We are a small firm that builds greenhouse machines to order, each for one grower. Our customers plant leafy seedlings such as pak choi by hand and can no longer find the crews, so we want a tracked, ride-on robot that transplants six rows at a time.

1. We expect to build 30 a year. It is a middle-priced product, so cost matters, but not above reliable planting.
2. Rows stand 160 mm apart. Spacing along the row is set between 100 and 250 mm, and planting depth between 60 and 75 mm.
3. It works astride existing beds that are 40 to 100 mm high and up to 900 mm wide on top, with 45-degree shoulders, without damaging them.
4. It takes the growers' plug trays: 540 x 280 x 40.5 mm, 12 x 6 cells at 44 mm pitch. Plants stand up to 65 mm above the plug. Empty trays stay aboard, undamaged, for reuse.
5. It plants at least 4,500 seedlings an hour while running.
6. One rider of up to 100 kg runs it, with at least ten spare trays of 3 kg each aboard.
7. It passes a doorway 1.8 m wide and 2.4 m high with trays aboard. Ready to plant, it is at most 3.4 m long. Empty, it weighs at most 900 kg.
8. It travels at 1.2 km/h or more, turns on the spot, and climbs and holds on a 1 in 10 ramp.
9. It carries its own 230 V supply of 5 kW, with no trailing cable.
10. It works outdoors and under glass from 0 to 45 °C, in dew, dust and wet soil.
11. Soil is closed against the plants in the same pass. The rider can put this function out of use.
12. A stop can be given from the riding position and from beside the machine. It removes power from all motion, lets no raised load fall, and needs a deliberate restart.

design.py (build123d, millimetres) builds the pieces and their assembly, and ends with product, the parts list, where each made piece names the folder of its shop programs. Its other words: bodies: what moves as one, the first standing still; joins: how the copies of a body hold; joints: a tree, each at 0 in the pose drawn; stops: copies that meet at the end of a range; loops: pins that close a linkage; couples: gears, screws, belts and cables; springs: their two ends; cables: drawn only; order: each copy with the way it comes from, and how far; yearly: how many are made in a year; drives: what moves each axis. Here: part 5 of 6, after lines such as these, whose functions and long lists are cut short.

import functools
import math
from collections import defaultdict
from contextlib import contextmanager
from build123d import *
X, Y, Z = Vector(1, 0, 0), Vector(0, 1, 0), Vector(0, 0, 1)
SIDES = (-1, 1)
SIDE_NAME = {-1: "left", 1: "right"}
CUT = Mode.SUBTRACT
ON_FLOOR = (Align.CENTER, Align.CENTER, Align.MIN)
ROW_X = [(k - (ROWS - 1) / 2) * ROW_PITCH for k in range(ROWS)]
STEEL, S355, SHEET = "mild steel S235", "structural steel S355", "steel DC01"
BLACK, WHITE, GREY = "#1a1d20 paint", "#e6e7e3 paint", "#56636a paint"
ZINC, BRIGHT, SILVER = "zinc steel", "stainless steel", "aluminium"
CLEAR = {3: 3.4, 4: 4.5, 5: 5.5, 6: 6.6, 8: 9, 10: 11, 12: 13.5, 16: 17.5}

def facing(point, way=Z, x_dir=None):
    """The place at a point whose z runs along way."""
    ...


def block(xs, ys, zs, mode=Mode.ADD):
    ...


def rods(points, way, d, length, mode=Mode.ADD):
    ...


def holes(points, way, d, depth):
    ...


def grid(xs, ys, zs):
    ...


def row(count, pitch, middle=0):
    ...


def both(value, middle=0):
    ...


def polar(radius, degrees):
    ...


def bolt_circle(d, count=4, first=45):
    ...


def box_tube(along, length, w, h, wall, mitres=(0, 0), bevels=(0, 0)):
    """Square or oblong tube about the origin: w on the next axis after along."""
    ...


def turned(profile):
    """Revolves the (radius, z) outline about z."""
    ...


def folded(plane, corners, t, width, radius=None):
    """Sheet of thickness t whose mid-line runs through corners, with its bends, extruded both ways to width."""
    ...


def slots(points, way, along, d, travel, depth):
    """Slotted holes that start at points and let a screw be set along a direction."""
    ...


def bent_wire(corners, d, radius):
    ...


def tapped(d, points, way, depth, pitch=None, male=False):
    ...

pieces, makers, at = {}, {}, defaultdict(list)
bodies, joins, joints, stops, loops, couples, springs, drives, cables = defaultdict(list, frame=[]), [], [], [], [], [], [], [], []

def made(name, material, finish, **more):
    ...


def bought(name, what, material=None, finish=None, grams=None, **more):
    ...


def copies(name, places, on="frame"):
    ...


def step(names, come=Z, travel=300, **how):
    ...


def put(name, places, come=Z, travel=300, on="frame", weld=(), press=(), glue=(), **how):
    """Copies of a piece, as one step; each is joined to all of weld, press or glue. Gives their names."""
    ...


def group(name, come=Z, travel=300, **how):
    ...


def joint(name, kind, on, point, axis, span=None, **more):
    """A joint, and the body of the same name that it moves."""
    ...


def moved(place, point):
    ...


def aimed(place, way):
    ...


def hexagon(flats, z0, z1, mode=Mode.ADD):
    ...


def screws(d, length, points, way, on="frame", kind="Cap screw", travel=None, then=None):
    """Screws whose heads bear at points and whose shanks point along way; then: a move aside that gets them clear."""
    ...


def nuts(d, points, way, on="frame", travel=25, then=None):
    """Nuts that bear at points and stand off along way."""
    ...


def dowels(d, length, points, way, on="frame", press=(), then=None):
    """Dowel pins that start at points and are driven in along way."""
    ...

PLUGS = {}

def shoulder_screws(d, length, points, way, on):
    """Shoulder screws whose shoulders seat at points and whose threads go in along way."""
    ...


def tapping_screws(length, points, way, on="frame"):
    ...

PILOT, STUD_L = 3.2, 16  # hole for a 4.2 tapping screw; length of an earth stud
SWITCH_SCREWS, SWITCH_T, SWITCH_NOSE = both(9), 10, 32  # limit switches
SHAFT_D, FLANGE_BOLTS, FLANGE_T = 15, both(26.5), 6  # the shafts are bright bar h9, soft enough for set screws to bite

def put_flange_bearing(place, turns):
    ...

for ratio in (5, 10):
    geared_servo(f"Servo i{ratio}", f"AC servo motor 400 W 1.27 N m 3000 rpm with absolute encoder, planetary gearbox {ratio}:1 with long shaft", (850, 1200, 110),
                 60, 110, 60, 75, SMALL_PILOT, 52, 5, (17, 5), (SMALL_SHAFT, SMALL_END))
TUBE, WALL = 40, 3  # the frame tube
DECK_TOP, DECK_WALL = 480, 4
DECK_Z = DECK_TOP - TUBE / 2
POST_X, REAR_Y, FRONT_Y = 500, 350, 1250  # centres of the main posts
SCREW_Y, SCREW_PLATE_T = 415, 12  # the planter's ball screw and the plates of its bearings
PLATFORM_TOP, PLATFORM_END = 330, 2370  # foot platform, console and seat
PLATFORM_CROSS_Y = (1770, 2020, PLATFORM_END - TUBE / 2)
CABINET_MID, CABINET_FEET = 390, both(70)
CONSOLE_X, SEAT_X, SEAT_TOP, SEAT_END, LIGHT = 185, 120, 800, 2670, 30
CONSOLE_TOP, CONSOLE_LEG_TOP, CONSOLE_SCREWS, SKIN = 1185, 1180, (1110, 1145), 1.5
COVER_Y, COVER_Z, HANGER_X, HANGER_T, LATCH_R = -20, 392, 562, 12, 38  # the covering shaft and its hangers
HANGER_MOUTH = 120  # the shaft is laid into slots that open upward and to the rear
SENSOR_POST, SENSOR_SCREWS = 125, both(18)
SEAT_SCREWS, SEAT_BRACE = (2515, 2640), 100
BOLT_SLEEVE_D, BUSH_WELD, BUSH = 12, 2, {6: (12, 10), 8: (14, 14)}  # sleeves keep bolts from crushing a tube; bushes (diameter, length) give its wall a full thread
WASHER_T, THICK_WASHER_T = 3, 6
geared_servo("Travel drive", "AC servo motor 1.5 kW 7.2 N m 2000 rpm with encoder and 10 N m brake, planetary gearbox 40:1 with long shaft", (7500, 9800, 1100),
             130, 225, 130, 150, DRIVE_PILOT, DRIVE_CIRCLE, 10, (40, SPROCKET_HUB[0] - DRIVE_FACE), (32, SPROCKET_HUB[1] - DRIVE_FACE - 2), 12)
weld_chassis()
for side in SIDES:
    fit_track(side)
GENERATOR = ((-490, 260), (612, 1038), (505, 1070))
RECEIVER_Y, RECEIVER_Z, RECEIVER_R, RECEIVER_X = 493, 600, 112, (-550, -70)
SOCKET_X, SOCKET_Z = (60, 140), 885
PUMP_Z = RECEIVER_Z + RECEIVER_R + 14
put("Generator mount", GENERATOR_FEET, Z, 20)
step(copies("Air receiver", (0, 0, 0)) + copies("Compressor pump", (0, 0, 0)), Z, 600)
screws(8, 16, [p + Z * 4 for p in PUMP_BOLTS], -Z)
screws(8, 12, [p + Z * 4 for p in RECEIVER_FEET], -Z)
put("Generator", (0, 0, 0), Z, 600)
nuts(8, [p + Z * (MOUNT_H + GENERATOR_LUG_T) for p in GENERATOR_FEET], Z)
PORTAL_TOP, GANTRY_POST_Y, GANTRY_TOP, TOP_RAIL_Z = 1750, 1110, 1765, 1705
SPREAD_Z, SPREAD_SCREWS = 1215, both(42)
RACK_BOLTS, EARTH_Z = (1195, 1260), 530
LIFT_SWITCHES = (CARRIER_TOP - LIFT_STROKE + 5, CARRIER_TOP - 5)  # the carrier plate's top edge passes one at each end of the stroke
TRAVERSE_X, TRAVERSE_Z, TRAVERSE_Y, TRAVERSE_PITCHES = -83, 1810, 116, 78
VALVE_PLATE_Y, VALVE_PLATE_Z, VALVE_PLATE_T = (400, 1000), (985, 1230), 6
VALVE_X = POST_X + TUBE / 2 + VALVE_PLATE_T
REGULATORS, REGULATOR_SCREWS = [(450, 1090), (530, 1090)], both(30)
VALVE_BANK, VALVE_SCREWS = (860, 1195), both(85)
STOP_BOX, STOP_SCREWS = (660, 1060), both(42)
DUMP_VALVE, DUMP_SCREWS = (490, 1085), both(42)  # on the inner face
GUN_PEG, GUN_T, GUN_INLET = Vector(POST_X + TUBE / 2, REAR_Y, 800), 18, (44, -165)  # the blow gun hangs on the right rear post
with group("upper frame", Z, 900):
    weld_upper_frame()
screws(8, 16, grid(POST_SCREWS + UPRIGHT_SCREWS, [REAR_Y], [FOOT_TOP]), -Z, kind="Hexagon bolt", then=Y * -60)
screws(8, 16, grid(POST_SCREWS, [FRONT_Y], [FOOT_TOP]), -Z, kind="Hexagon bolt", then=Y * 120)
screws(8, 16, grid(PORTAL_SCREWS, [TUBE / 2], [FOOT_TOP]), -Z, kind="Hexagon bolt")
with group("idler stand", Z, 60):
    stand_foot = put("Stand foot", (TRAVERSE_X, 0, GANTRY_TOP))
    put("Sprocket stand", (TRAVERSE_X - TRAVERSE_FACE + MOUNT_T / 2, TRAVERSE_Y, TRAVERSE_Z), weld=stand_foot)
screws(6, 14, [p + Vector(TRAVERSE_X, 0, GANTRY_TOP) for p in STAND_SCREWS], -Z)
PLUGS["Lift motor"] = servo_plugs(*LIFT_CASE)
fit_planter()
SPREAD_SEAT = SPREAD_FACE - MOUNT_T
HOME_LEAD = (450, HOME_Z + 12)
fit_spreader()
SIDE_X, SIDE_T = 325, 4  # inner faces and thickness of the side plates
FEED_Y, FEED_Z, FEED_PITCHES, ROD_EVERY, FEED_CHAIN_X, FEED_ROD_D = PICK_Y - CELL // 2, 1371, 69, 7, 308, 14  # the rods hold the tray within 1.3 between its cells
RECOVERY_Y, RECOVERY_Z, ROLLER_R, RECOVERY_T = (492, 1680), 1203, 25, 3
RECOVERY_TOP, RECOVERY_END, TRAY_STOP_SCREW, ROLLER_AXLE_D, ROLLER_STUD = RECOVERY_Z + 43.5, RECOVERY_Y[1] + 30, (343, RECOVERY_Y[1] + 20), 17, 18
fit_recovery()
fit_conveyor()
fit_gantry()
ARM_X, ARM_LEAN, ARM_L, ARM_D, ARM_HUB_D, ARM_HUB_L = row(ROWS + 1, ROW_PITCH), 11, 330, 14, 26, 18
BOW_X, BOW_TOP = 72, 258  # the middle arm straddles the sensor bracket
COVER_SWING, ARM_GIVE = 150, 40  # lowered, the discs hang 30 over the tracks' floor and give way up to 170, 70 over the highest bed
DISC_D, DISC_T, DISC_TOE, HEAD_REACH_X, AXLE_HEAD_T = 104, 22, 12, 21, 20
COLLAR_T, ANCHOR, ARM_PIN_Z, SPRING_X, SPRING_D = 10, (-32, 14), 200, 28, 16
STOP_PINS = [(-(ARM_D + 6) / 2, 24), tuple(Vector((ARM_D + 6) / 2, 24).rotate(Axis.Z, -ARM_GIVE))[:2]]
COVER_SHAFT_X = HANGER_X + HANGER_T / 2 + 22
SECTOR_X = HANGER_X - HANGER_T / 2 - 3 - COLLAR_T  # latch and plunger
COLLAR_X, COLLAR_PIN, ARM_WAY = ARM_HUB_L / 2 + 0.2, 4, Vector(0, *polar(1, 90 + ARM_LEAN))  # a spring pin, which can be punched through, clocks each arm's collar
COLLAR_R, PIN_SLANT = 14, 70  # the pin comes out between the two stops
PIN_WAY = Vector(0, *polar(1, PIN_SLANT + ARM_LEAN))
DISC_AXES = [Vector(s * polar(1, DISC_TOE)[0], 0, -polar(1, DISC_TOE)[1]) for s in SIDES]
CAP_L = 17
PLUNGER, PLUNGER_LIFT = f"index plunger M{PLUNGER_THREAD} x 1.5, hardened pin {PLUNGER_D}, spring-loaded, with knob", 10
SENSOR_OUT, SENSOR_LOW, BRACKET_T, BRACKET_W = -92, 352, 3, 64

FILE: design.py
def fit_arm(k, place):
    """An arm with its discs, slid onto the shaft from the left between its collars."""
    shaft, arm, x = "covering shaft", f"covering arm {k + 1}", ARM_X[k]
    joint(arm, "hinge", shaft, place.position, -X, [0, ARM_GIVE], after={"latch": PLUNGER_LIFT, shaft: COVER_SWING})
    feet, travel = both(BOW_X) if x == 0 else (0,), COVER_SHAFT_X + x + 120
    collars = put("Arm collar", place * Pos(feet[-1] + COLLAR_X, 0, 0), -X, travel, shaft)
    with group(arm, -X, travel):
        rod = put("Covering arm" if x else "Covering bow", place, on=arm)
        put("Arm hub", [place * facing((u - ARM_HUB_L / 2, 0, 0), X) for u in feet], -ARM_WAY, 20, arm, weld=rod)
        stem = rod if x else put("Bow stem", place, ARM_WAY, 20, arm, weld=rod)
        put("Axle head", place * Pos(0, 0, ARM_L), ARM_WAY, 20, arm, weld=stem)
        for u in feet:
            put("Arm anchor", facing(moved(place, (u + SPRING_X, 0, ARM_PIN_Z)), X), X, 20, arm, press=rod)
        for s, way in zip(SIDES, DISC_AXES):
            seat, out = moved(place, way * HEAD_REACH_X + Z * ARM_L), aimed(place, way)
            if x * s == ARM_X[-1]:
                put("Axle cap", facing(seat, out), out, 10, arm)
                put("Axle washer", facing(seat + out * CAP_L, out), out, 10, arm)
                screws(8, 30, [seat + out * (CAP_L + WASHER_T)], -out, arm, "Hexagon bolt")
                continue
            disc = f"{SIDE_NAME[s]} disc {k + 1}"
            joint(disc, "hinge", arm, seat, out)
            put("Covering disc", facing(seat + out * 0.2, out), out, 10, disc)
            shoulder_screws(10, 20, [seat], -out, arm)
        for u in feet[:-1]:  # the collar between the bow's legs goes on with it
            collars = put("Arm collar", place * Pos(u + COLLAR_X, 0, 0), -ARM_WAY, 60, shaft) + collars
    put("Shaft collar", place * Pos(feet[0] - COLLAR_X - 12, 0, 0), -X, travel, shaft)
    screws(6, 10, [moved(place, (feet[0] - COLLAR_X - 6, 0, -SHAFT_D / 2 - 10))], ARM_WAY, shaft, "Set screw")
    for u, collar in zip(feet, collars):
        leg = place * Pos(u, 0, 0)
        put("Collar pin", facing(moved(leg, (COLLAR_X + COLLAR_T / 2, 0, 0)) - PIN_WAY * COLLAR_R, PIN_WAY), -PIN_WAY, 30, shaft, press=[collar, "Covering shaft-1"])
        pins = dowels(6, 28, [moved(leg, (COLLAR_X + COLLAR_T, *p)) for p in STOP_PINS], -X, shaft, [collar])
        put("Collar anchor", facing(moved(leg, (SPRING_X, *ANCHOR)), X), X, 20, shaft, press=[collar])
        low, high = moved(leg, (SPRING_X, *ANCHOR)), moved(leg, (SPRING_X, 0, ARM_PIN_Z))
        spring = put("Arm spring", facing(low, (high - low).normalized(), X), X, 15, shaft)
        springs.append({"copy": spring[0], "from": [shaft, tuple(low)], "to": [arm, tuple(high)]})
    stops.extend({"joint": arm, "at": angle, "between": [rod[0], pin]} for angle, pin in zip((0, ARM_GIVE), pins))


def fit_covering():
    shaft, centre = "covering shaft", Vector(0, COVER_Y, COVER_Z)
    joint(shaft, "hinge", "frame", centre, X, [0, COVER_SWING], after={"latch": PLUNGER_LIFT}, holds_by=["Plunger pin-1", "Latch sector-1"])
    latch = facing((HANGER_X + HANGER_T / 2, COVER_Y, COVER_Z - LATCH_R), -X)
    joint("latch", "slide", "frame", latch.position, X, [0, PLUNGER_LIFT], holds_by="hand")  # a hand pulls it, and its own spring pushes it back in
    with group("covering unit", path=[(0, *polar(50, HANGER_MOUTH)), (0, -150, 0)]):
        bar = put("Covering shaft", centre, on=shaft)
        put("Latch sector", centre + X * SECTOR_X, X, 60, shaft, weld=bar)
        for k in reversed(range(len(ARM_X))):
            fit_arm(k, Location(centre + X * ARM_X[k], (ARM_LEAN, 0, 0)))
    for s in SIDES:
        put_flange_bearing(facing(centre + X * s * (HANGER_X + HANGER_T / 2), X * s, Y * -s), shaft)
    step(copies("Plunger body", latch) + copies("Plunger pin", latch, "latch"), X, 30)
    with group("bed sensor", -Y, 150):
        put("Sensor bracket", (0, 0, 0))
        put("Bed sensor", facing((0, SENSOR_OUT + 24, SENSOR_LOW - 20), -Z), -Z, 80)
        for s in SIDES:
            put("Sensor nut", facing((0, SENSOR_OUT + 24, SENSOR_LOW + s * BRACKET_T / 2), Z * s), Z * s, 45)
    screws(6, 12, grid(SENSOR_SCREWS, [-BRACKET_T], [DECK_Z]), Y)


fit_covering()


# ================================================================ tray racks

RACK_X, RACK_Y, RACK_Z, RACK_ARM = POST_X + 5, (FRONT_Y + (TUBE + LIGHT) / 2, 1700), (1105, 1995), 25
SHELF_X, SHELF_Y, SHELF_T, SHELF_PITCH, SHELF_LIP = (RACK_X + LIGHT / 2 + 2, 812), (1255, 1915), 1, 166, 12
SHELF_Z = {-1: [1145 + k * SHELF_PITCH for k in range(6)], 1: [1228 + k * SHELF_PITCH for k in range(5)]}
ARM_END = 790
ROOF_Z, ROOF_X, ROOF_LIP = (1850, RACK_Z[1]), 462, 42
LOADED = {-1: (0, 1, 2), 1: (2,)}  # shelves with a tray


@made("Rack rear post", STEEL, WHITE)
def make_rack_rear_post():
    with BuildPart() as post:
        box_tube(Z, RACK_Z[1] - RACK_Z[0], LIGHT, LIGHT, 2)
        holes(grid([POST_X - RACK_X], [-LIGHT / 2], [z - sum(RACK_Z) / 2 for z in RACK_BOLTS]), Y, BOLT_SLEEVE_D, LIGHT)
    return post.part


@made("Rack sleeve", STEEL, WHITE)
def make_rack_sleeve():
    with BuildPart() as tube:
        Cylinder(BOLT_SLEEVE_D / 2, LIGHT)
        Hole(CLEAR[8] / 2)
    return tube.part


@made("Rack front post", STEEL, WHITE)
def make_rack_front_post():
    with BuildPart() as post:
        box_tube(Z, RACK_Z[1] - RACK_Z[0], LIGHT, LIGHT, 2)
    return post.part


@made("Rack tie", STEEL, WHITE)
def make_rack_tie():
    with BuildPart() as tie:
        box_tube(Y, RACK_Y[1] - RACK_Y[0] - LIGHT, RACK_ARM, RACK_ARM, SKIN)
    return tie.part


@made("Shelf arm", STEEL, WHITE)
def make_shelf_arm():
    with BuildPart() as arm:
        box_tube(X, ARM_END - RACK_X - LIGHT / 2, RACK_ARM, RACK_ARM, SKIN, bevels=(0, 45))
    return arm.part


@made("Tray shelf", SHEET, WHITE)
def make_tray_shelf():
    half = (SHELF_X[1] - SHELF_X[0] - SHELF_T) / 2
    with BuildPart() as shelf:
        folded(Plane.XZ, [(-half, SHELF_LIP), (-half, SHELF_T / 2), (half, SHELF_T / 2), (half, SHELF_LIP)], SHELF_T, SHELF_Y[1] - SHELF_Y[0])
    return shelf.part


@made("Rack cross tube", STEEL, WHITE)
def make_rack_cross_tube():
    with BuildPart() as tube:
        box_tube(X, 2 * RACK_X - LIGHT, RACK_ARM, RACK_ARM, SKIN)
    return tube.part


@made("Top shelf", SHEET, WHITE)
def make_top_shelf():
    half = (RACK_Y[1] - RACK_Y[0] + LIGHT + 10) / 2
    with BuildPart() as shelf:
        folded(Plane.YZ, [(-half, -ROOF_LIP), (-half, SHELF_T / 2), (half, SHELF_T / 2), (half, -ROOF_LIP)], SHELF_T, 2 * ROOF_X)
    return shelf.part

def fit_racks():
    posts, shelves = {}, {}
    with group("tray racks", Y, 800):
        for s in SIDES:
            turn = (0, 0, 90 - 90 * s)
            with group(f"{SIDE_NAME[s]} rack", X * s):
                ties = put("Rack tie", (s * RACK_X, sum(RACK_Y) / 2, RACK_Z[0] + 20))
                posts[s] = put("Rack rear post", Location((s * RACK_X, RACK_Y[0], sum(RACK_Z) / 2), turn), -Y, weld=ties)
                put("Rack sleeve", [facing((s * POST_X, RACK_Y[0], z), Y) for z in RACK_BOLTS], -Y, 40, weld=posts[s])
                posts[s] += put("Rack front post", (s * RACK_X, RACK_Y[1], sum(RACK_Z) / 2), Y, weld=ties)
                put("Rack tie", (s * RACK_X, sum(RACK_Y) / 2, RACK_Z[1] - 20), X * s, weld=posts[s])
                shelves[s] = []
                for z in SHELF_Z[s]:
                    arms = [put("Shelf arm", Location((s * (ARM_END + RACK_X + LIGHT / 2) / 2, y, z - RACK_ARM / 2), turn), X * s, weld=[post])[0] for y, post in zip(RACK_Y, posts[s])]
                    shelves[s] += put("Tray shelf", (s * sum(SHELF_X) / 2, sum(SHELF_Y) / 2, z), X * s, weld=arms)
        for z in ROOF_Z:
            tubes = [put("Rack cross tube", (0, y, z - RACK_ARM / 2), weld=[posts[s][k] for s in SIDES])[0] for k, y in enumerate(RACK_Y)]
            put("Top shelf", (0, sum(RACK_Y) / 2, z), weld=tubes)
    for s in SIDES:
        screws(8, 80, grid([s * POST_X], [RACK_Y[0] + LIGHT / 2], RACK_BOLTS), -Y, kind="Hexagon bolt")
        nuts(8, grid([s * POST_X], [FRONT_Y - TUBE / 2], RACK_BOLTS), -Y)
        for k in LOADED[s]:
            tray = put("Plug tray", Location((s * sum(SHELF_X) / 2, SHELF_Y[0] + 300, SHELF_Z[s][k] + SHELF_T), (0, 0, 90)), path=[(0, 0, 20), (s * 320, 0, 0)])
            joins.append([tray[0], shelves[s][k], "rests"])


# ================================================================ cabinets, console and seat

CABINET_W, CABINET_Y, CABINET_Z = 300, (1730, 2060), (PLATFORM_TOP, 1080)
CABINET_H = CABINET_Z[1] - CABINET_Z[0]
CABINET_LIP, JAMB = 24, 14
JAMB_GAP = 0.5  # between each end of a jamb and the shell's lip
VENT, VENT_SIZE = (1900, 1000), (140, 130)
GASKET, GASKET_GAP = (10, 4), 2.8  # the lock squeezes the foam by 30 %
DOOR_X, DOOR_Y, DOOR_RIM, DOOR_SWING = CABINET_W / 2 + 2 * SKIN, CABINET_Y[1] + GASKET_GAP, 18, 93  # over its flanges, its inner face; it opens until it meets the seat
HINGE_R, HINGE_H, HINGE_Z = 6, 40, (450, 960)
HINGE_X, HINGE_Y = DOOR_X + HINGE_R, CABINET_Y[1] - 14
LOCK_X, LOCK_Z, KEEPER, CAM_T = 102, 775, (26, 3, 20), 4
CAM_DEPTH = 2 * SKIN + GASKET_GAP + KEEPER[1]  # from the door's outer face
INLETS, INLET_D, INLET_SEATS = grid((45, 110), [CABINET_Y[0]], (478, 548)), 50, [(0, 0), *bolt_circle(30, 6, 60)]  # in the rear wall
TIE_BAR = [(10, 0, 0), (10, 45, 0), (142, 45, 0), (142, 0, 0)], 6, 10  # the cables are tied to it behind their entries
EARTH_STUDS = (1046, 1000)  # heights on the mounting plate and the door
PANEL_Y, PANEL_T, PANEL_Z = CABINET_Y[0] + 26, 4, (CABINET_Z[0] + 250, CABINET_Z[1] - 20)
FLOOR_SCREWS = grid(CABINET_FEET, PLATFORM_CROSS_Y[:2], [PLATFORM_TOP])
CONSOLE_Y, CONSOLE_LOW = (PLATFORM_CROSS_Y[0] - 22, 2100), 1095
CONSOLE_PLUG = Vector(CONSOLE_X + LIGHT / 2 + SKIN, 1965, 1122)
LEVERS = [(-150, 1830, "red"), (150, 1830, "red"), (-60, 2040, "black"), (60, 2040, "black")]
POD_W, POD_FRONT, POD_FACE, POD_SLOPE = 226, 2014, 170, 30  # the screen's desk
POD_RIDGE = (POD_FRONT - polar(POD_FACE, POD_SLOPE)[0], polar(POD_FACE, POD_SLOPE)[1])
POD = [(POD_FRONT, 0), POD_RIDGE, (POD_FRONT - POD_FACE / polar(1, POD_SLOPE)[0], 0)]
SCREEN = Location((0, (POD_FRONT + POD_RIDGE[0]) / 2, CONSOLE_TOP + SKIN / 2 + POD_RIDGE[1] / 2), (-POD_SLOPE, 0, 0)) * Pos(0, 0, SKIN / 2)
SCREEN_SCREWS, CONSOLE_STOP, CONSOLE_RESET = grid(both(103), both(55), [0]), (-150, 1930), (150, 1930)
# What hangs on the two mounting plates: name, what it is, size (x, y, z), colour, grams, places (side, x, z)
DEVICES = [
    ("Travel servo drive", "AC servo drive 1.5 kW, 230 V, 8 A, with safe torque off", (85, 180, 175), "#2b2e33 plastic", 1800, [(-1, -75, 930), (-1, 18, 930)]),
    ("Lift servo drive", "AC servo drive 750 W, 230 V, 5 A, with safe torque off", (60, 170, 175), "#2b2e33 plastic", 1300, [(-1, 100, 930)]),
    ("Small servo drive", "AC servo drive 400 W, 230 V, 2.8 A, with safe torque off", (45, 150, 160), "#2b2e33 plastic", 900, [(-1, -110, 680), (-1, -57, 680), (-1, -4, 680)]),
    ("Main breaker", "residual-current circuit breaker 230 V 25 A 30 mA, 2 poles, on its rail", (36, 75, 85), "white plastic", 220, [(-1, 55, 765)]),
    ("Branch breakers", "row of six miniature circuit breakers 230 V, 10, 10, 6, 10, 6 and 2 A, on their rail", (108, 75, 85), "white plastic", 720, [(-1, 79, 645)]),
    ("Drive contactor", "safety contactor 25 A, coil 24 V, with suppressor", (45, 90, 80), "#7d8286 plastic", 380, [(-1, 108, 765)]),
    ("Controller", "PLC 24 V, 32 points, six pulse outputs, RS485", (150, 85, 90), "#d5d6d0 plastic", 650, [(1, -55, 980)]),
    ("Extension module", "PLC extension 24 V, 16 inputs, 8 outputs, 2 analogue inputs", (60, 85, 90), "#d5d6d0 plastic", 250, [(1, 88, 810)]),
    ("Safety relay", "two-channel safety relay 24 V with monitored reset", (23, 110, 100), "#e3c21a plastic", 200, [(1, 50, 980)]),
    ("Power supply", "enclosed power supply 230 V to 24 V, 10 A, 240 W", (60, 115, 125), SILVER, 900, [(1, 102, 960)]),
    ("Terminal row", "row of 36 feed-through terminals 4 mm2 and four fuse terminals 2 A on their rail", (240, 45, 45), "#9a9fa3 plastic", 450, [(1, 0, 650)]),
]
BOARD, BOARD_AT, BOARD_HOLES, BOARD_STANDOFF = (160, 90, 2.4), (-30, 810), grid(both(75), both(40), [0]), 8
BOARD_PLUGS = [("supply", -58, -36), ("inputs", 10, 36), ("outputs", 10, -36)]


def device_screws(size):
    return both(size[2] / 2 + 7)


@made("Cabinet shell", SHEET, WHITE)
def make_cabinet_shell():
    (back, front), (low, high), m = CABINET_Y, CABINET_Z, SKIN / 2
    with BuildPart() as shell:
        folded(Plane.YZ, [(front - m, low + CABINET_LIP), (front - m, low + m), (back + m, low + m), (back + m, high - m), (front - m, high - m), (front - m, high - CABINET_LIP)], SKIN, CABINET_W - 2 * SKIN)
        holes(FLOOR_SCREWS, Z, CLEAR[8] + 1, SKIN)
        holes(INLETS, Y, INLET_D, SKIN)
    return shell.part


VENT_SCREWS = both(VENT_SIZE[1] / 2 - 6)


@made("Cabinet side", SHEET, WHITE)
def make_cabinet_side():
    with BuildPart() as side:
        with BuildSketch(Plane.YZ):
            with Locations((sum(CABINET_Y) / 2, 0)):
                RectangleRounded(CABINET_Y[1] - CABINET_Y[0], CABINET_H, 2 * SKIN)
            with Locations((VENT[0], VENT[1] - sum(CABINET_Z) / 2)):
                RectangleRounded(VENT_SIZE[0] - 26, VENT_SIZE[1] - 26, 3, mode=CUT)
                with GridLocations(1, 2 * VENT_SCREWS[1], 1, 2):
                    Circle(PILOT / 2, mode=CUT)
        extrude(amount=SKIN / 2, both=True)
    return side.part


@made("Door jamb", SHEET, WHITE)
def make_door_jamb():
    x, y = CABINET_W / 2 - SKIN, CABINET_Y[1] - SKIN / 2
    with BuildPart() as jamb:
        folded(Plane.XY, [(x - SKIN / 2, y - JAMB), (x - SKIN / 2, y), (x - JAMB, y)], SKIN, CABINET_H - 2 * (CABINET_LIP + JAMB_GAP))
    return jamb.part


@made("Lock keeper", SHEET, WHITE)
def make_lock_keeper():
    with BuildPart() as keeper:
        with BuildSketch(Plane.XZ):
            RectangleRounded(KEEPER[0], KEEPER[2], 3)
        extrude(amount=KEEPER[1])
    return keeper.part


def cabinet_door(s):
    """Its flanges lap the cabinet's sides and roof."""
    x, y, (low, high) = DOOR_X - SKIN / 2, DOOR_Y + SKIN / 2, CABINET_Z
    folded(Plane.XY.offset((low + high) / 2), [(-x, y - DOOR_RIM), (-x, y), (x, y), (x, y - DOOR_RIM)], SKIN, CABINET_H - 6)
    folded(Plane.YZ, [(y, high - 20), (y, high + 1.5 * SKIN), (y - DOOR_RIM, high + 1.5 * SKIN)], SKIN, CABINET_W - 6)
    holes([(s * LOCK_X, DOOR_Y, LOCK_Z)], Y, 22.3, SKIN)


@made("Left cabinet door", SHEET, WHITE)
def make_left_cabinet_door():
    with BuildPart() as door:
        cabinet_door(-1)
    return door.part


@made("Cabinet door", SHEET, WHITE)
def make_cabinet_door():
    with BuildPart() as door:
        cabinet_door(1)
    return door.part


@bought("Door gasket", "self-adhesive EPDM foam strip 10 x 4", "foam EPDM", "black rubber", 12)
def make_door_gasket():
    wide, high = CABINET_W - 9, CABINET_H - 20
    with BuildPart() as gasket:
        with BuildSketch(Plane.XZ):
            Rectangle(wide, high)
            Rectangle(wide - 2 * GASKET[0], high - 2 * GASKET[0], mode=CUT)
        extrude(amount=GASKET[1])
    return gasket.part


def make_hinge_pin_leaf(s):
    """The pin stands on the z axis; the cabinet lies toward s on x."""
    with BuildPart() as leaf:
        block((s * (HINGE_X - CABINET_W / 2), 0), (-26, -9), (0, HINGE_H))
        block((s * 4, 0), (-10, 0), (0, HINGE_H / 2))
        rods([(0, 0, 0)], Z, 2 * HINGE_R - 1, HINGE_H / 2)
        rods([(0, 0, 0)], Z, 6, HINGE_H - 4)
    return leaf.part


def make_hinge_eye_leaf(s):
    with BuildPart() as leaf:
        block((s * HINGE_R, 0), (0, 15), (HINGE_H / 2, HINGE_H))
        rods([(0, 0, HINGE_H / 2)], Z, 2 * HINGE_R - 1, HINGE_H / 2)
        holes([(0, 0, 0)], Z, 6.1, HINGE_H - 3)
    return leaf.part


for s, hand in SIDE_NAME.items():
    for half, maker, grams in (("pin", make_hinge_pin_leaf, 65), ("eye", make_hinge_eye_leaf, 20)):
        bought(f"{hand.capitalize()} hinge {half} leaf", f"weld-on lift-off cabinet hinge 40, {hand} hand", "mild steel", BLACK, grams)(functools.partial(maker, s))
DOOR_LOCK = "quarter-turn cabinet lock for a 22 mm hole, with key insert, long escutcheon and stops at 0 and 90, IP65"


@bought("Door lock housing", DOOR_LOCK, "zinc", "chrome", 70, threads=tapped(22, [(0, 0, 0)], -Z, 8, 1, True))
def make_door_lock_housing():
    with BuildPart() as housing:
        with BuildSketch():
            with Locations((0, 35)):
                RectangleRounded(28, 100, 6)
        extrude(amount=4)
        block(both(8), (16, 78), (2, 4), CUT)  # finger pull
        rods([(0, 0, 0)], -Z, 22, 8)
        holes([(0, 0, 4)], -Z, 14.1, 12)
    return housing.part


@bought("Door lock spindle", DOOR_LOCK, "zinc", "chrome", 15, threads=tapped(5, [(0, 0, 0.5 - CAM_DEPTH - CAM_T)], Z, 9))
def make_door_lock_spindle():
    with BuildPart() as spindle:
        rods([(0, 0, 4)], -Z, 14, CAM_DEPTH + 4)
        block(both(4), both(4), (0.5 - CAM_DEPTH - CAM_T, 0))
        block(both(1), both(5), (1, 4), CUT)
        holes([(0, 0, 0.5 - CAM_DEPTH - CAM_T)], Z, 5, 9)
    return spindle.part


@bought("Door lock tongue", "tongue 31 for a quarter-turn lock, square 8", "steel", ZINC, 16)
def make_door_lock_tongue():
    with BuildPart() as tongue:
        with BuildSketch():
            with Locations((11.5, 0)):
                SlotOverall(39, 16)
        extrude(amount=-CAM_T)
        chamfer(tongue.edges().group_by(Axis.Z)[-1], 2.5)  # the ramp draws the door onto its gasket
        block(both(4.05), both(4.05), (-CAM_T, 0), CUT)
    return tongue.part


def louvres():
    """The slats shed rain outward; behind them lies the filter mat."""
    wide, high = VENT_SIZE
    with BuildSketch(Plane.YZ) as outline:
        RectangleRounded(wide, high, 5)
        with GridLocations(1, 2 * VENT_SCREWS[1], 1, 2):
            Circle(2.3, mode=CUT)
    extrude(outline.sketch, amount=6)
    with BuildSketch(Plane.XZ) as gaps:
        with GridLocations(1, 9, 1, 11):
            Polygon((1.5, -1), (6, -5), (6, 1), (1.5, 5), align=None)
    extrude(gaps.sketch, amount=wide / 2 - 14, both=True, mode=CUT)


@bought("Vent grille", "louvred cabinet vent 140 x 130 with filter mat", "ABS", "#cfd1cc plastic", 70)
def make_vent_grille():
    with BuildPart() as grille:
        louvres()
    return grille.part


FAN_SIZE, FAN_T = 92, 28


@bought("Filter fan", "filter fan 24 V 3 W, 55 m3/h, with louvred grille 140 x 130 and filter mat", "ABS", "#cfd1cc plastic", 210)
def make_filter_fan():
    with BuildPart() as fan:
        with BuildSketch(Plane.YZ):
            RectangleRounded(FAN_SIZE, FAN_SIZE, 5)
            Circle(FAN_SIZE / 2 - 2, mode=CUT)
            Circle(18)
        extrude(amount=-FAN_T)
        louvres()
    return fan.part


@made("Cable tie bar", STEEL, WHITE)
def make_cable_tie_bar():
    with BuildPart() as bar:
        bent_wire(*TIE_BAR)
    return bar.part


@bought("Cable grommet", "membrane cable entry for a 50 mm hole, seven cables of 4 to 12 mm, IP65", "rubber EPDM", "black rubber", 14)
def make_cable_grommet():
    r = INLET_D / 2
    with BuildPart() as grommet:
        turned([(0, -4), (r + 4, -4), (r + 4, 0), (r, 0), (r, SKIN), (r + 1, SKIN), (r - 0.5, SKIN + 3), (0, SKIN + 3)])
        holes([(u, v, -4) for u, v in INLET_SEATS], Z, 12.5, SKIN + 7)
    return grommet.part


def mounting_plate(side):
    x, back = CABINET_W / 2 - SKIN - 6, CABINET_Y[0] + SKIN
    folded(Plane.XY.offset(sum(PANEL_Z) / 2), [(-x, back), (-x, PANEL_Y - PANEL_T / 2), (x, PANEL_Y - PANEL_T / 2), (x, back)], PANEL_T, PANEL_Z[1] - PANEL_Z[0])
    holes([(x, PANEL_Y, z + v) for _, _, size, _, _, places in DEVICES for s, x, z in places if s == side for v in device_screws(size)], -Y, 4, PANEL_T)


@made("Drive mounting plate", SHEET, WHITE)
def make_drive_mounting_plate():
    with BuildPart() as plate:
        mounting_plate(-1)
    return plate.part


@made("Control mounting plate", SHEET, WHITE)
def make_control_mounting_plate():
    with BuildPart() as plate:
        mounting_plate(1)
        holes([(BOARD_AT[0] + p.X, PANEL_Y, BOARD_AT[1] + p.Y) for p in BOARD_HOLES], -Y, 3, PANEL_T)
    return plate.part


def make_device(size):
    wide, deep, high = size
    with BuildPart() as device:
        block(both(wide / 2), (0, deep - 8), both(high / 2))
        block(both(wide / 2 - 4), (0, deep), both(high / 4))  # terminals and plugs
        block(both(8), (0, 3), both(high / 2 + 13))
        holes(grid([0], [0], device_screws(size)), Y, CLEAR[4], 3)
    return device.part


for name, what, size, colour, grams, _ in DEVICES:
    bought(name, what, "plastic and metal", colour, grams)(functools.partial(make_device, size))


@made("Valve board", "FR4", "green")
def make_valve_board():
    with BuildPart() as board:
        Box(*BOARD, align=ON_FLOOR)
        holes(BOARD_HOLES, Z, 3.2, BOARD[2])
    return board.part


@bought("Board standoff", "hexagon standoff M3 x 8, male and female", "brass", "brass", 1.5, threads=tapped(3, [(0, 0, 0)], -Z, 6, male=True) + tapped(3, [(0, 0, BOARD_STANDOFF)], -Z, 6))
def make_board_standoff():
    with BuildPart() as standoff:
        hexagon(5.5, 0, BOARD_STANDOFF)
        rods([(0, 0, 0)], -Z, 3, 6)
        holes([(0, 0, BOARD_STANDOFF)], -Z, 3, 6)
    return standoff.part


@made("Console top", SHEET, WHITE)
def make_console_top():
    x, z = CONSOLE_X + LIGHT / 2 + SKIN / 2, CONSOLE_TOP - SKIN / 2
    with BuildPart() as console:
        folded(Plane.XZ.offset(-sum(CONSOLE_Y) / 2), [(-x, CONSOLE_LOW), (-x, z), (x, z), (x, CONSOLE_LOW)], SKIN, CONSOLE_Y[1] - CONSOLE_Y[0])
        holes(grid([-x - SKIN], PLATFORM_CROSS_Y[:2], CONSOLE_SCREWS), X, CLEAR[4] + 0.5, 2 * (x + SKIN))
        holes([CONSOLE_PLUG], -X, 22.3, SKIN)
        holes([(u, v, CONSOLE_TOP) for u, v, *_ in (*LEVERS, CONSOLE_STOP, CONSOLE_RESET)], -Z, 22.3, SKIN)
        block(both(POD_W / 2 - 2), (POD[2][0] + 10, POD_FRONT - 6), (z - SKIN, CONSOLE_TOP), CUT)
    return console.part


@made("Screen desk", SHEET, WHITE)
def make_screen_desk():
    with BuildPart() as desk:
        folded(Plane.YZ, [(y, CONSOLE_TOP + SKIN / 2 + z) for y, z in POD], SKIN, POD_W)
        with BuildSketch(Plane(SCREEN)):
            Rectangle(192, 138)
            with Locations(*SCREEN_SCREWS):
                Circle(CLEAR[4] / 2)
        extrude(amount=-SKIN, mode=CUT)
    return desk.part


@made("Desk cheek", SHEET, WHITE)
def make_desk_cheek():
    with BuildPart() as cheek:
        with BuildSketch(Plane.YZ) as outline:
            Polygon(POD[2], POD[0], *[(y, z + 2) for y, z in POD], align=None)
            fillet(outline.vertices().sort_by(Axis.Y)[-1], 2 * SKIN)
        extrude(amount=SKIN / 2, both=True)
    return cheek.part


def make_control_lever():
    with BuildPart() as lever:
        turned([(0, -12), (11, -12), (11, 0), (19, 0), (19, 6), (11, 14), (7, 30), (5, 32), (5, 95), (11, 97), (14, 130), (12, 150), (0, 154)])
        rods([(0, 0, -12)], -Z, 20, 45)
    return lever.part


for colour, finish in (("red", "#c8242b plastic"), ("black", "black plastic")):
    bought(f"{colour.capitalize()} lever", f"single-axis joystick switch 24 V for a 22 mm hole, {colour} grip", "plastic and steel", finish, 140,
           threads=tapped(22, [(0, 0, 0)], -Z, 12, 1, True))(make_control_lever)


@bought("Stop button", "latching mushroom stop switch for a 22 mm hole, 2 NC, 10 A", "plastic", "#c8242b plastic", 60, threads=tapped(22, [(0, 0, 0)], -Z, 12, 1, True))
def make_stop_button():
    with BuildPart() as button:
        turned([(0, -45), (10, -45), (10, -12), (11, -12), (11, 0), (15, 0), (15, 12), (10, 12), (10, 18), (20, 20), (20, 28), (14, 33), (0, 34)])
    return button.part


@bought("Reset button", "flush push button switch for a 22 mm hole, 1 NO, IP65", "plastic", "#1f5fc4 plastic", 35, threads=tapped(22, [(0, 0, 0)], -Z, 12, 1, True))
def make_reset_button():
    with BuildPart() as button:
        turned([(0, -45), (10, -45), (10, -12), (11, -12), (11, 0), (15, 0), (15, 10), (11, 10), (11, 12), (0, 12)])
    return button.part


@bought("Blanking plug", "blanking plug for a 22 mm hole, IP65", "brass", "nickel", 20, threads=tapped(22, [(0, 0, 0)], -Z, 12, 1, True))
def make_blanking_plug():
    with BuildPart() as plug:
        turned([(0, -12), (11, -12), (11, 0), (14, 0), (14, 2), (12, 3.5), (7, 3.5), (7, 2.5), (0, 2.5)])
    return plug.part


@bought("Panel nut", "panel nut M22 x 1", "PA6", "black plastic", 2, threads=tapped(22, [(0, 0, 0)], Z, 6, 1))
def make_panel_nut():
    with BuildPart() as nut:
        hexagon(27, 0, 6)
        Hole(11)
    return nut.part


@bought("Touch screen", "7 inch HMI panel 24 V, RS485, for a 192 x 138 cut-out", "plastic and glass", "#23262a plastic", 560, threads=tapped(4, SCREEN_SCREWS, Z, 7))
def make_touch_screen():
    with BuildPart() as screen:
        with BuildSketch():
            RectangleRounded(220, 152, 6)
        extrude(amount=9)
        block(both(95.5), both(68.5), (-30, 0))
        block(both(77), both(44), (8, 9), CUT)
        holes(SCREEN_SCREWS, Z, 4, 7)
    return screen.part


SEAT_SPINE = [(2300, 822), (2380, 834), (2500, 833), (2630, 830), (2722, 868), (2770, 980), (2797, 1110), (2826, 1237)]
SEAT_WIDTHS = (340, 395, 415, 420, 420, 420, 420, 420, 418, 412, 402, 388, 362, 300)  # at even steps along the spine


@bought("Seat", "moulded stadium seat with back", "HDPE", "#1463c9 plastic", 2600, threads=tapped(8, grid(both(SEAT_X), SEAT_SCREWS, [SEAT_TOP]), Z, 14))
def make_seat():
    spine = Edge.make_spline([Vector(0, y, z) for y, z in SEAT_SPINE])
    with BuildPart() as seat:
        for k, width in enumerate(SEAT_WIDTHS):
            share = k / (len(SEAT_WIDTHS) - 1)
            with BuildSketch(Plane(spine @ share, X, -(spine % share))):
                with BuildLine():
                    rise = 0.07 * width * min(k, 3) / 3 + 2
                    ThreePointArc((-width / 2, rise), (0, 0), (width / 2, rise))
                    Line((width / 2, rise), (width / 2, rise + 14))
                    ThreePointArc((width / 2, rise + 14), (0, 14), (-width / 2, rise + 14))
                    Line((-width / 2, rise + 14), (-width / 2, rise))
                make_face()
        loft()
        rods(grid(both(SEAT_X), SEAT_SCREWS[:1], [SEAT_TOP]), Z, 36, 48)
        rods(grid(both(SEAT_X), SEAT_SCREWS[1:], [SEAT_TOP]), Z, 36, 46)
        holes(grid(both(SEAT_X), SEAT_SCREWS, [SEAT_TOP]), Z, 8, 14)
    return seat.part


# Air service units, valve bank and the second stop button, on the valve plate; they stand on x = 0

@bought("Filter regulator", "filter regulator G1/4, 0.5 to 8 bar, with gauge and bracket", "aluminium", "#c9c5b8 paint", 420)
def make_filter_regulator():
    with BuildPart() as unit:
        block((0, 3), both(37), both(12))
        block((3, 53), both(22), both(22))
        rods([(28, 0, 0)], -Z, 44, 135)
        rods([(28, 0, 0)], Z, 34, 58)
        rods([(28, 0, 0)], X, 42, 48)
        holes([(76, 0, 0)], -X, 36, 1.5)  # the gauge's glass lies in a bezel
        slots(grid([50], [0], (-60, -103)), -X, Z, 9, 24, 3)  # windows in the bowl's guard
        rods([(28, 0, -135)], -Z, 10, 12)  # drain
        holes(grid([0], REGULATOR_SCREWS, [0]), X, CLEAR[5], 3)
    return unit.part


@bought("Valve bank", "manifold with six 5/2 solenoid valves G1/8, 24 V 2.8 W, in two pressure zones, fed from both ends", "aluminium", SILVER, 1300)
def make_valve_bank():
    with BuildPart() as bank:
        block((0, 20), both(92), both(28))
        with Locations(*grid([35], row(6, 24), [0])):
            Box(30, 20, 64)
            with Locations((0, 0, 50)):
                Box(26, 18, 40)
        rods(grid([50], row(6, 24), both(12)), X, 11, 14)
        holes(grid([0], VALVE_SCREWS, [0]), X, CLEAR[5], 20)
    return bank.part


@bought("Dump valve", "3/2 solenoid dump valve G1/4, 24 V 4 W, vents when off, with silencer and bracket", "aluminium", SILVER, 330)
def make_dump_valve():
    with BuildPart() as valve:
        block((-3, 0), both(50), both(10))
        block((-33, -3), both(30), both(20))
        block((-30, -6), both(14), (-60, -20))
        holes(grid([0], DUMP_SCREWS, [0]), -X, CLEAR[5], 3)
    return valve.part


@bought("Blow gun", "air blow gun G1/4 with hanging eye and quick coupling", "acetal (POM)", "#e8971a plastic", 95)
def make_blow_gun():
    with BuildPart() as gun:
        with BuildSketch(Plane.YZ) as outline:
            Polygon((-18, 10), (-22, -40), (-20, -70), (-30, -108), (-23, -110), (-11, -70), (-9, -48), (12, -46), (30, -122), (52, -118), (26, -20), (18, 10), align=None)
            fillet(outline.vertices(), 3)
            with Locations((0, -3)):
                Circle(6, mode=CUT)
        extrude(amount=GUN_T / 2, both=True)
        rods([(0, *GUN_INLET)], Z, 15, 50)
    return gun.part


STOP_STATION = "latching mushroom stop switch in a yellow box, 2 NC, 10 A"


@bought("Stop station box", STOP_STATION, "PC", "#e3c21a plastic", 120)
def make_stop_station_box():
    with BuildPart() as box:
        block((0, 50), both(34), both(34))
        fillet(box.edges().filter_by(Axis.X), 6)
        block((0, 3), both(10), both(50))
        holes(grid([0], [0], STOP_SCREWS), X, CLEAR[5], 3)
    return box.part


@bought("Stop station head", STOP_STATION, "plastic", "#c8242b plastic", 25)
def make_stop_station_head():
    with BuildPart() as head:
        turned([(0, 0), (11, 0), (11, 14), (20, 16), (20, 24), (14, 29), (0, 30)])
    return head.part


def fit_door(s, hinges):
    door, lock, here = f"{SIDE_NAME[s]} door", f"{SIDE_NAME[s]} door lock", Vector(s * CABINET_MID, 0, 0)
    seat = facing(here + Vector(s * LOCK_X, DOOR_Y + SKIN, LOCK_Z), Y)
    joint(door, "hinge", "frame", hinges[0], Z * s, [0, DOOR_SWING], after={lock: 90}, lifts_off=True)
    joint(lock, "hinge", door, seat.position, Y * s, [0, 90])
    with group(door, path=[(0, 0, HINGE_H / 2), (0, 60, 0)]):
        leaf = put("Cabinet door" if s > 0 else "Left cabinet door", here, on=door)
        put(f"{SIDE_NAME[s].capitalize()} hinge eye leaf", hinges, X * -s, 20, door, weld=leaf)
        put("Earth stud", facing(here + Vector(0, DOOR_Y, EARTH_STUDS[1]), -Y), -Y, 20, door, weld=leaf)
        put("Door gasket", here + Vector(0, DOOR_Y, sum(CABINET_Z) / 2), -Y, 30, door, glue=leaf)
        unit = copies("Door lock housing", seat, door) + copies("Door lock spindle", seat, lock)
        step(unit, Y, 20)
        put("Panel nut", facing(seat.position - Y * SKIN, -Y), -Y, 20, door)
        put("Door lock tongue", facing(seat.position - Y * CAM_DEPTH, Y, X * s), -Y, 20, lock)
        screws(5, 8, [seat.position - Y * (CAM_DEPTH + CAM_T)], Y, lock, "Button screw")
    joints[-1]["holds_by"] = unit


def fit_controls():
    for s in SIDES:
        here = Vector(s * CABINET_MID, 0, 0)
        with group(f"{SIDE_NAME[s]} cabinet", Y, 400):
            shell = put("Cabinet shell", here)
            plate = put("Drive mounting plate" if s < 0 else "Control mounting plate", here, X, weld=shell)
            put("Earth stud", facing(here + Vector(0, PANEL_Y, EARTH_STUDS[0]), Y), Y, 20, weld=plate)
            put("Cable tie bar", here + Vector(0, CABINET_Y[0] + SKIN, (INLETS[0].Z + INLETS[1].Z) / 2), Y, 40, weld=shell)
            for u, turn in ((s, 0), (-s, 180)):
                wall = Location(here + Vector(u * (CABINET_W - SKIN) / 2, 0, sum(CABINET_Z) / 2), (0, turn, 0))
                walls = put("Cabinet side", wall, X * u, 20, weld=shell)
                jamb = put("Door jamb", Location(here + Z * sum(CABINET_Z) / 2, (0, 90 - 90 * u, 0)), Y, 30, weld=walls)
                if u == s:
                    put("Lock keeper", here + Vector(s * (CABINET_W / 2 - 4 - KEEPER[0] / 2), CABINET_Y[1] - SKIN, LOCK_Z), weld=jamb, path=[(s * -30, 0, 0), (0, 30, 0)])
            hinges = grid([s * (CABINET_MID - HINGE_X)], [HINGE_Y], HINGE_Z)
            put(f"{SIDE_NAME[s].capitalize()} hinge pin leaf", hinges, X * -s, 20, weld=walls)
            for u in (s, -s):
                vent = Vector(here.X + u * CABINET_W / 2, VENT[0], VENT[1] if u == s else sum(CABINET_Z) - VENT[1])
                put("Filter fan" if s < 0 < u else "Vent grille", Location(vent, (0, 0, 90 - 90 * u)), X * u, 40)
                tapping_screws(13, [vent + Vector(u * 6, 0, v) for v in VENT_SCREWS], X * -u)
            joins.extend([entry, shell[0], "snap"] for entry in put("Cable grommet", [facing(here + p, Y) for p in INLETS], -Y, 15))
            for name, _, size, _, _, places in DEVICES:
                spots = [here + Vector(x, PANEL_Y, z) for side, x, z in places if side == s]
                if spots:
                    put(name, spots, Y, 330)
                    screws(4, 8, [p + Vector(0, 3, v) for p in spots for v in device_screws(size)], -Y, kind="Button screw")
            if s > 0:
                board = facing(here + Vector(BOARD_AT[0], PANEL_Y + BOARD_STANDOFF, BOARD_AT[1]), Y, -X)
                put("Board standoff", [board * Pos(p - Z * BOARD_STANDOFF) for p in BOARD_HOLES], Y, 20)
                put("Valve board", board, Y, 330)
                screws(3, 6, [moved(board, p + Z * BOARD[2]) for p in BOARD_HOLES], -Y)
        screws(8, 12, [here + p + Z * SKIN for p in FLOOR_SCREWS], -Z, kind="Hexagon bolt", travel=45)
        fit_door(s, hinges)
    with group("console", Z, 150):
        top = put("Console top", (0, 0, 0))
        cheeks = put("Desk cheek", grid(both((POD_W + SKIN) / 2), [0], [CONSOLE_TOP]), Z, 20, weld=top)
        put("Screen desk", (0, 0, 0), Z, 100, weld=top + cheeks)
        for x, y, colour in LEVERS:
            put(f"{colour.capitalize()} lever", (x, y, CONSOLE_TOP), Z, 70)
        put("Stop button", (*CONSOLE_STOP, CONSOLE_TOP), Z, 60)
        put("Reset button", (*CONSOLE_RESET, CONSOLE_TOP), Z, 60)
        put("Panel nut", [facing((x, y, CONSOLE_TOP - SKIN), -Z) for x, y, *_ in (*LEVERS, CONSOLE_STOP, CONSOLE_RESET)], -Z, 100)
        put("Blanking plug", facing(CONSOLE_PLUG, X), X, 20)
        put("Panel nut", facing(CONSOLE_PLUG - X * SKIN, -X), -X, 15)
        put("Touch screen", SCREEN, aimed(SCREEN, Z), 40)
        screws(4, 8, [moved(SCREEN, p - Z * SKIN) for p in SCREEN_SCREWS], aimed(SCREEN, Z), kind="Button screw")
    for s in SIDES:
        screws(4, 8, grid([s * (CONSOLE_X + LIGHT / 2 + SKIN)], PLATFORM_CROSS_Y[:2], CONSOLE_SCREWS), X * -s, kind="Button screw")
    put("Seat", (0, 0, 0), Z, 50)
    screws(8, 50, grid(both(SEAT_X), SEAT_SCREWS, [SEAT_TOP - TUBE]), Z)
    put("Dump valve", (VALVE_X - VALVE_PLATE_T, *DUMP_VALVE), path=[(-10, 0, 0), (0, 0, -90), (200, 0, 0)])
    screws(5, 8, [(VALVE_X - VALVE_PLATE_T - 3, DUMP_VALVE[0] + u, DUMP_VALVE[1]) for u in DUMP_SCREWS], X, travel=45, then=Vector(180, 0, -150))
    put("Filter regulator", [(VALVE_X, *p) for p in REGULATORS], X, 20)
    screws(5, 8, [(VALVE_X + 3, y + u, z) for y, z in REGULATORS for u in REGULATOR_SCREWS], -X)
    put("Valve bank", (VALVE_X, *VALVE_BANK), X, 20)
    screws(5, 25, [(VALVE_X + 20, VALVE_BANK[0] + u, VALVE_BANK[1]) for u in VALVE_SCREWS], -X)
    step(copies("Stop station box", (VALVE_X, *STOP_BOX)) + copies("Stop station head", facing((VALVE_X + 50, *STOP_BOX), X)), X, 20)
    screws(5, 16, [(VALVE_X + 3, STOP_BOX[0], STOP_BOX[1] + u) for u in STOP_SCREWS], -X)
    for u in STOP_SCREWS:  # jam nuts, as thread lock would crack the box
        nuts(5, [(VALVE_X - VALVE_PLATE_T, STOP_BOX[0], STOP_BOX[1] + u)], -X, travel=90, then=Vector(180, 0, -190 - 2 * u))
    gun = put("Blow gun", GUN_PEG + X * (GUN_T / 2 + 2), path=[(0, 0, 3), (40, 0, 0)])
    joins.append([gun[0], "Gun peg-1", "linked"])


fit_controls()
fit_racks()


# ================================================================ cables and air lines
#
# 230 V, 22 A from the generator's breaker and socket, which are the outside isolator, to the main breaker (25 A, 30 mA; 3 x 4 mm2 with earth).
# Behind it, each on a branch breaker: the 24 V supply (2 A) and, through the drive contactor, the travel drives (10 A each), the lift drive (6 A),
# the three small drives (10 A) and the compressor (6 A). Earth leads (4 mm2) join the breaker's earth, both mounting plates, both doors, the chassis and the upper frame.
# Each servo has a screened power cable (4 x 1.5 mm2 and the brake's pair; travel 8 A, lift 5 A, the others 2.8 A) and an encoder cable from its drive,
# which also switches its brake. The controller's pulse and alarm cable runs to the drives.
# 24 V, 10 A from the supply: controller, its extension, safety relay and the terminal row, whose four 2 A fuses feed fan, sensors, reed switches and console; on the row land
# the levers (8 inputs), five limit switches, two tray sensors, eight reed switches, six drive alarms and the relay's state: 30 of 32 inputs; the bed sensor has an analogue one.
# The two stop buttons lie in series on both channels of the safety relay, which closes again only on the reset button. It feeds the contactor and, as the second path,
# the safe-torque-off inputs of all six drives and the brakes (2 A); also the dump valve and the valve board (five coils and a spare, 0.7 A; drum motor, 1.7 A).
# Air, 8 bar from the receiver through the coiled hose and the dump valve to the first regulator. Its 4 bar go to the bank's front end, for duckbills,
# gates and head, and to the second regulator, whose 2 bar go to the grippers' valve at the bank's rear end.

POWER, SIGNAL, AIR = (8, "black rubber"), (5, "#4a4d50 plastic"), (4, "#2b8fd6 plastic")
EARTH, SERVO, COIL = (4, "#9bbb2a plastic"), (11, "black rubber"), "#e2431c plastic"


def lead(kind, *corners):
    """A cable through corners, bent to 3.5 diameters; a body's name holds for the corners after it."""
    body, marks = "frame", []
    for corner in corners:
        if isinstance(corner, str):
            body = corner
        else:
            marks.append((body, Vector(corner)))
    through = []
    for k, ((here, a), (there, b)) in enumerate(zip(marks, marks[1:])):
        way, bend = (b - a).normalized(), min(3.5 * kind[0], 0.49 * (b - a).length)
        through += [[here, tuple(a + way * bend * (k > 0)), tuple(way)], [there, tuple(b - way * bend * (k < len(marks) - 2)), tuple(way)]]
    cables.append({"d": kind[0], "finish": kind[1], "through": through})


def terminal(name, copy=0, up=0, across=0):
    """From a device's terminals to the free room behind the door."""
    deep = next(size[1] for device, _, size, *_ in DEVICES if device == name)
    point = at[name][copy].position + Vector(across, deep, up)
    return [point, Vector(point.X, CABINET_Y[1] - 90, point.Z)]


def inlet(side, number, seat):
    """From the room behind the door out through one of seven seats in a grommet."""
    u, v = INLET_SEATS[seat]
    point = INLETS[number] + Vector(side * CABINET_MID + u, 0, v)
    return [point + Y * (CABINET_Y[1] - CABINET_Y[0] - 90), point - Y * 50]


def plug(motor, copy, number, out=40):
    place = at[motor][copy]
    return [moved(place, PLUGS[motor][number] + Y * out), moved(place, PLUGS[motor][number])]


DRIVES_IN_ROW = [("Travel servo drive", 0), ("Travel servo drive", 1), ("Lift servo drive", 0), *[("Small servo drive", k) for k in range(3)]]


def lay_power():
    socket, pump = Vector(SOCKET_X[0], GENERATOR[1][1] + 25, SOCKET_Z), Vector(-115, RECEIVER_Y, PUMP_Z + 75)
    lead((12, "black rubber"), *terminal("Main breaker", up=-14), *inlet(-1, 2, 0), (-280, 1400, 505), (socket.X, 1150, 560), socket + Y * 87, socket)
    lead(POWER, *terminal("Main breaker", up=14), *terminal("Drive contactor", up=14)[::-1])
    lead(POWER, *terminal("Drive contactor", up=-10), *terminal("Branch breakers", up=14)[::-1])
    lead(SIGNAL, *terminal("Main breaker"), *terminal("Branch breakers", up=14, across=45)[::-1])
    for k, drive in enumerate(DRIVES_IN_ROW):
        lead(POWER, *terminal("Branch breakers", up=-14, across=18 * min(k, 3) - 45), *terminal(*drive, up=30)[::-1])
    lead(POWER, *terminal("Branch breakers", up=-14, across=27), *inlet(-1, 2, 1), (-240, 1420, 520), (320, 1200, 520), (320, 570, 520), (320, 570, pump.Z), pump + X * 130, pump)
    for first, second in zip(DRIVES_IN_ROW, DRIVES_IN_ROW[1:]):
        lead(SIGNAL, *terminal(*first, up=12, across=10), *terminal(*second, up=12, across=-10)[::-1])
    for seat, (kind, start, end) in enumerate(((POWER, terminal("Branch breakers", up=-14, across=45), terminal("Power supply", up=-20)), (SIGNAL, terminal("Drive contactor", up=2), terminal("Safety relay", up=-15)),
                                               (SIGNAL, terminal(*DRIVES_IN_ROW[0], up=12, across=-10), terminal("Controller", up=-10)))):
        lead(kind, *start, *inlet(-1, 0, 2 * seat + 1), (-250, 1600 + 12 * seat, 520), (380, 1600 + 12 * seat, 520), *inlet(1, 0, 2 * seat + 1)[::-1], *end[::-1])
    for number, (kind, grommet) in enumerate(((SERVO, 1), (SIGNAL, 3))):
        def start(k):
            return [*terminal(*DRIVES_IN_ROW[k], up=-28 + 20 * number), *inlet(-1, grommet, k + 1)]

        def trunk(k, top):
            x, y = -440 + 12 * number, 1160 + 14 * k
            return [(-400 + 12 * number, 1420, 530 + 14 * k), (x, y, 600), (x, y, top)]

        for k in range(2):
            end = plug("Travel drive motor", k, number, 90 + 14 * number)
            lead(kind, *start(k), (-330 + 200 * k, 1560, 600), (end[0].X, 1560, end[0].Z), *end)
        z, apart = 1104 - 12 * number, 12 * number
        end = plug("Lift motor", 0, number, 80)
        lead(kind, *start(2), *trunk(0, z), (300, 1160, z), (300, 500, z), (220, SCREW_Y, end[0].Z - 40), *end)
        lead(kind, *start(3), *trunk(1, z), (445 - apart, 1174, z), (445 - apart, 620, z), (445 - apart, 620, SPREAD_Z + apart), *plug("Servo i10 motor", 0, number, 90))
        end = plug("Servo i10 motor", 1, number, 80 + apart)
        lead(kind, *start(4), *trunk(2, z), (415 - apart, 1188, z), (415 - apart, 875 + apart, z), (415 - apart, 875 + apart, FEED_Z), (end[0].X, 875 + apart, FEED_Z), *end)
        x, y = -460 + apart, GANTRY_POST_Y + 34 + apart
        lead(kind, *start(5), *trunk(3, 1400), (x, y, 1480), (x, y, TRAVERSE_Z - 70), (-40, y + 110, TRAVERSE_Z - 40), *plug("Servo i5 motor", 0, number, 90))

def lay_earth():
    chassis, frame, left, left_door, right, right_door = ([moved(place, (0, 0, STUD_L + out)) for out in (0, 45)] for place in at["Earth stud"])
    room = [Vector(plate[0].X, CABINET_Y[1] - 75, plate[0].Z) for plate in (left, right)]
    lead(EARTH, left[0], room[0], *terminal("Main breaker", across=10)[::-1])
    for s, plate, free, door in zip(SIDES, (left, right), room, (left_door, right_door)):
        hinge = Vector(s * (CABINET_MID - 105), CABINET_Y[1] - 50, 850)  # a loop hangs by the hinge
        lead(EARTH, plate[0], free, hinge + Vector(0, -30, 150), hinge, f"{SIDE_NAME[s]} door", hinge + Vector(s * 35, 25, 0), hinge + Vector(s * 35, 25, 110), *door[::-1])
    lead(EARTH, left[0], room[0], *inlet(-1, 0, 4), (-250, 1580, 535), (380, 1580, 535), *inlet(1, 3, 4)[::-1], room[1], right[0])
    lead(EARTH, left[0], room[0], *inlet(-1, 0, 6), (-340, 1400, 545), *chassis[::-1])
    lead(EARTH, chassis[0], chassis[0] + Z * (EARTH_Z - DECK_TOP - STUD_L), frame[0])


def lay_signals():
    def start(k, z):
        """From the terminal row to the right front post, and up it."""
        return [*terminal("Terminal row", across=10 * k - 110), *inlet(1, 1 + 2 * (k // 7), k % 7), (460, 1420, 520 + 6 * k), (465, 1210 - 6 * k, 620), (465, 1210 - 6 * k, z)]

    def switch(copy):
        place = at["Limit switch"][copy]
        return [moved(place, (0, -44, SWITCH_T / 2)), moved(place, (0, -8, SWITCH_T / 2))]

    for name, up in (("Controller", 10), ("Extension module", 10), ("Safety relay", 15), ("Terminal row", 0)):
        lead(SIGNAL, *terminal("Power supply", up=20), *terminal(name, up=up, across=5)[::-1])
    lead(POWER, *terminal("Controller", across=-40), *terminal("Terminal row", across=100)[::-1])
    lead(SIGNAL, *terminal("Controller", across=60), *terminal("Extension module", across=-15)[::-1])
    lead(POWER, *terminal("Extension module", up=-12), *terminal("Terminal row", across=15)[::-1])
    board = {name: [point, Vector(point.X, CABINET_Y[1] - 90, point.Z)] for name, u, v in BOARD_PLUGS for point in [moved(at["Valve board"][0], (u, v, 12))]}
    lead(SIGNAL, *terminal("Safety relay", up=22), *board["supply"][::-1])
    safe = [terminal(*drive, up=2) for drive in DRIVES_IN_ROW]  # both channels of safe torque off, and the brakes' 24 V
    lead(SIGNAL, *terminal("Safety relay", up=-22), *inlet(1, 3, 2), (380, 1540, 555), (-250, 1540, 555), *inlet(-1, 0, 2)[::-1], *safe[0][::-1])
    for first, second in zip(safe, safe[1:]):
        lead(SIGNAL, *first, *second[::-1])
    fan = moved(at["Filter fan"][0], (-FAN_T, 40, 40))
    lead(SIGNAL, *terminal("Terminal row", across=110), *inlet(1, 3, 5), (380, 1530, 545), (-250, 1530, 545), *inlet(-1, 0, 0)[::-1], fan + Vector(-120, 30, 0), fan - X * 60, fan)
    coil = Vector(VALVE_X - VALVE_PLATE_T - 18, DUMP_VALVE[0] + 14, DUMP_VALVE[1] - 45)
    lead(SIGNAL, *terminal("Safety relay", up=-7), *inlet(1, 3, 3), (445, 1420, 570), (448, 1215, 640), (448, 1215, coil.Z), (coil.X, 900, coil.Z), coil)
    lead(SIGNAL, *terminal("Controller", across=40), *board["inputs"][::-1])
    lead(POWER, *board["outputs"], *inlet(1, 2, 0), (470, 1500, 505), (540, 1320, 600), (540, 1215, 640), (540, 1215, 1215), (VALVE_X + 35, 1060, 1245), (VALVE_X + 35, VALVE_BANK[0] + 69, 1245))
    axle = Vector(SIDE_X + ROLLER_STUD, RECOVERY_Y[1], RECOVERY_Z)
    lead(SIGNAL, *board["outputs"], *inlet(1, 2, 3), (420, axle.Y, 700), (420, axle.Y, axle.Z), axle)
    box = Vector(VALVE_X + 25, STOP_BOX[0] + 34, STOP_BOX[1])
    lead(SIGNAL, *terminal("Safety relay"), *inlet(1, 2, 1), (490, 1420, 515), (550, 1215, 650), (550, 1215, STOP_BOX[1]), box + Y * 60, box)
    under = [(x, y, CONSOLE_TOP - 57) for x, y, _ in LEVERS] + [(*CONSOLE_STOP, CONSOLE_TOP - 45), tuple(moved(SCREEN, (0, 0, -30))), (*CONSOLE_RESET, CONSOLE_TOP - 45)]
    for k, (x, y, z) in enumerate(under):
        device = terminal("Safety relay", up=7) if (x, y) in (CONSOLE_STOP, CONSOLE_RESET) else terminal("Terminal row", across=30 + 10 * k)
        side = inlet(1, 0, (0, 2, 4, 6)[k]) if k < 4 else inlet(1, 2, k)
        lead(SIGNAL, *device, *side, (215 - 6 * k, 1690, 600), (215 - 6 * k, 1690, 1000), (140 - 6 * k, 1730, 1040), (x, y, 1060), (x, y, z))
    for k, z in enumerate(LIFT_SWITCHES):
        lead(SIGNAL, *start(k, 860 - 8 * k), (465, 460, 860 - 8 * k), (370, 450, z), *switch(k))
    x, z = HOME_LEAD[0], SPREAD_Z + HOME_LEAD[1]
    lead(SIGNAL, *start(2, 1075), (465, 400, 1075), (x, 400, z), (x, SPREAD_SEAT - 16, z), (ROW_X[-1] + 15, SPREAD_SEAT - 7, z))
    for k in range(2):  # under the gantry bar, and back outside the left top rail
        y, z, end = GANTRY_POST_Y + 35 + 6 * k, TOP_RAIL_Z - 6 * k, switch(3 + k)
        lead(SIGNAL, *start(3 + k, z), (400, y, z), (-355, y, z), (-355, end[0].Y + 70, z), (-355, end[0].Y, end[0].Z), *end)
    eye = moved(at["Tray sensor"][0], (0, 0, -55))
    lead((6, "white plastic"), *start(5, 1110), (-465, 1140, 1110), (-465, 1140, 1180), (-465, 440, 1180), (-532, 400, 1200), (-532, 405, 1265), (-532, 470, 1420), eye - X * 50, eye)
    eye = moved(at["Tray sensor"][1], (0, 0, -55))
    lead(SIGNAL, *start(7, eye.Z), (465, eye.Y, eye.Z), eye)
    bed = moved(at["Bed sensor"][0], (0, 0, -60))
    lead(SIGNAL, *start(6, 700), (555, 1120, 700), (555, 700, 500), (595, 600, 486), (595, 60, 486), (60, 60, 486), (45, -25, 500), (45, -45, 450), bed + Z * 40, bed)
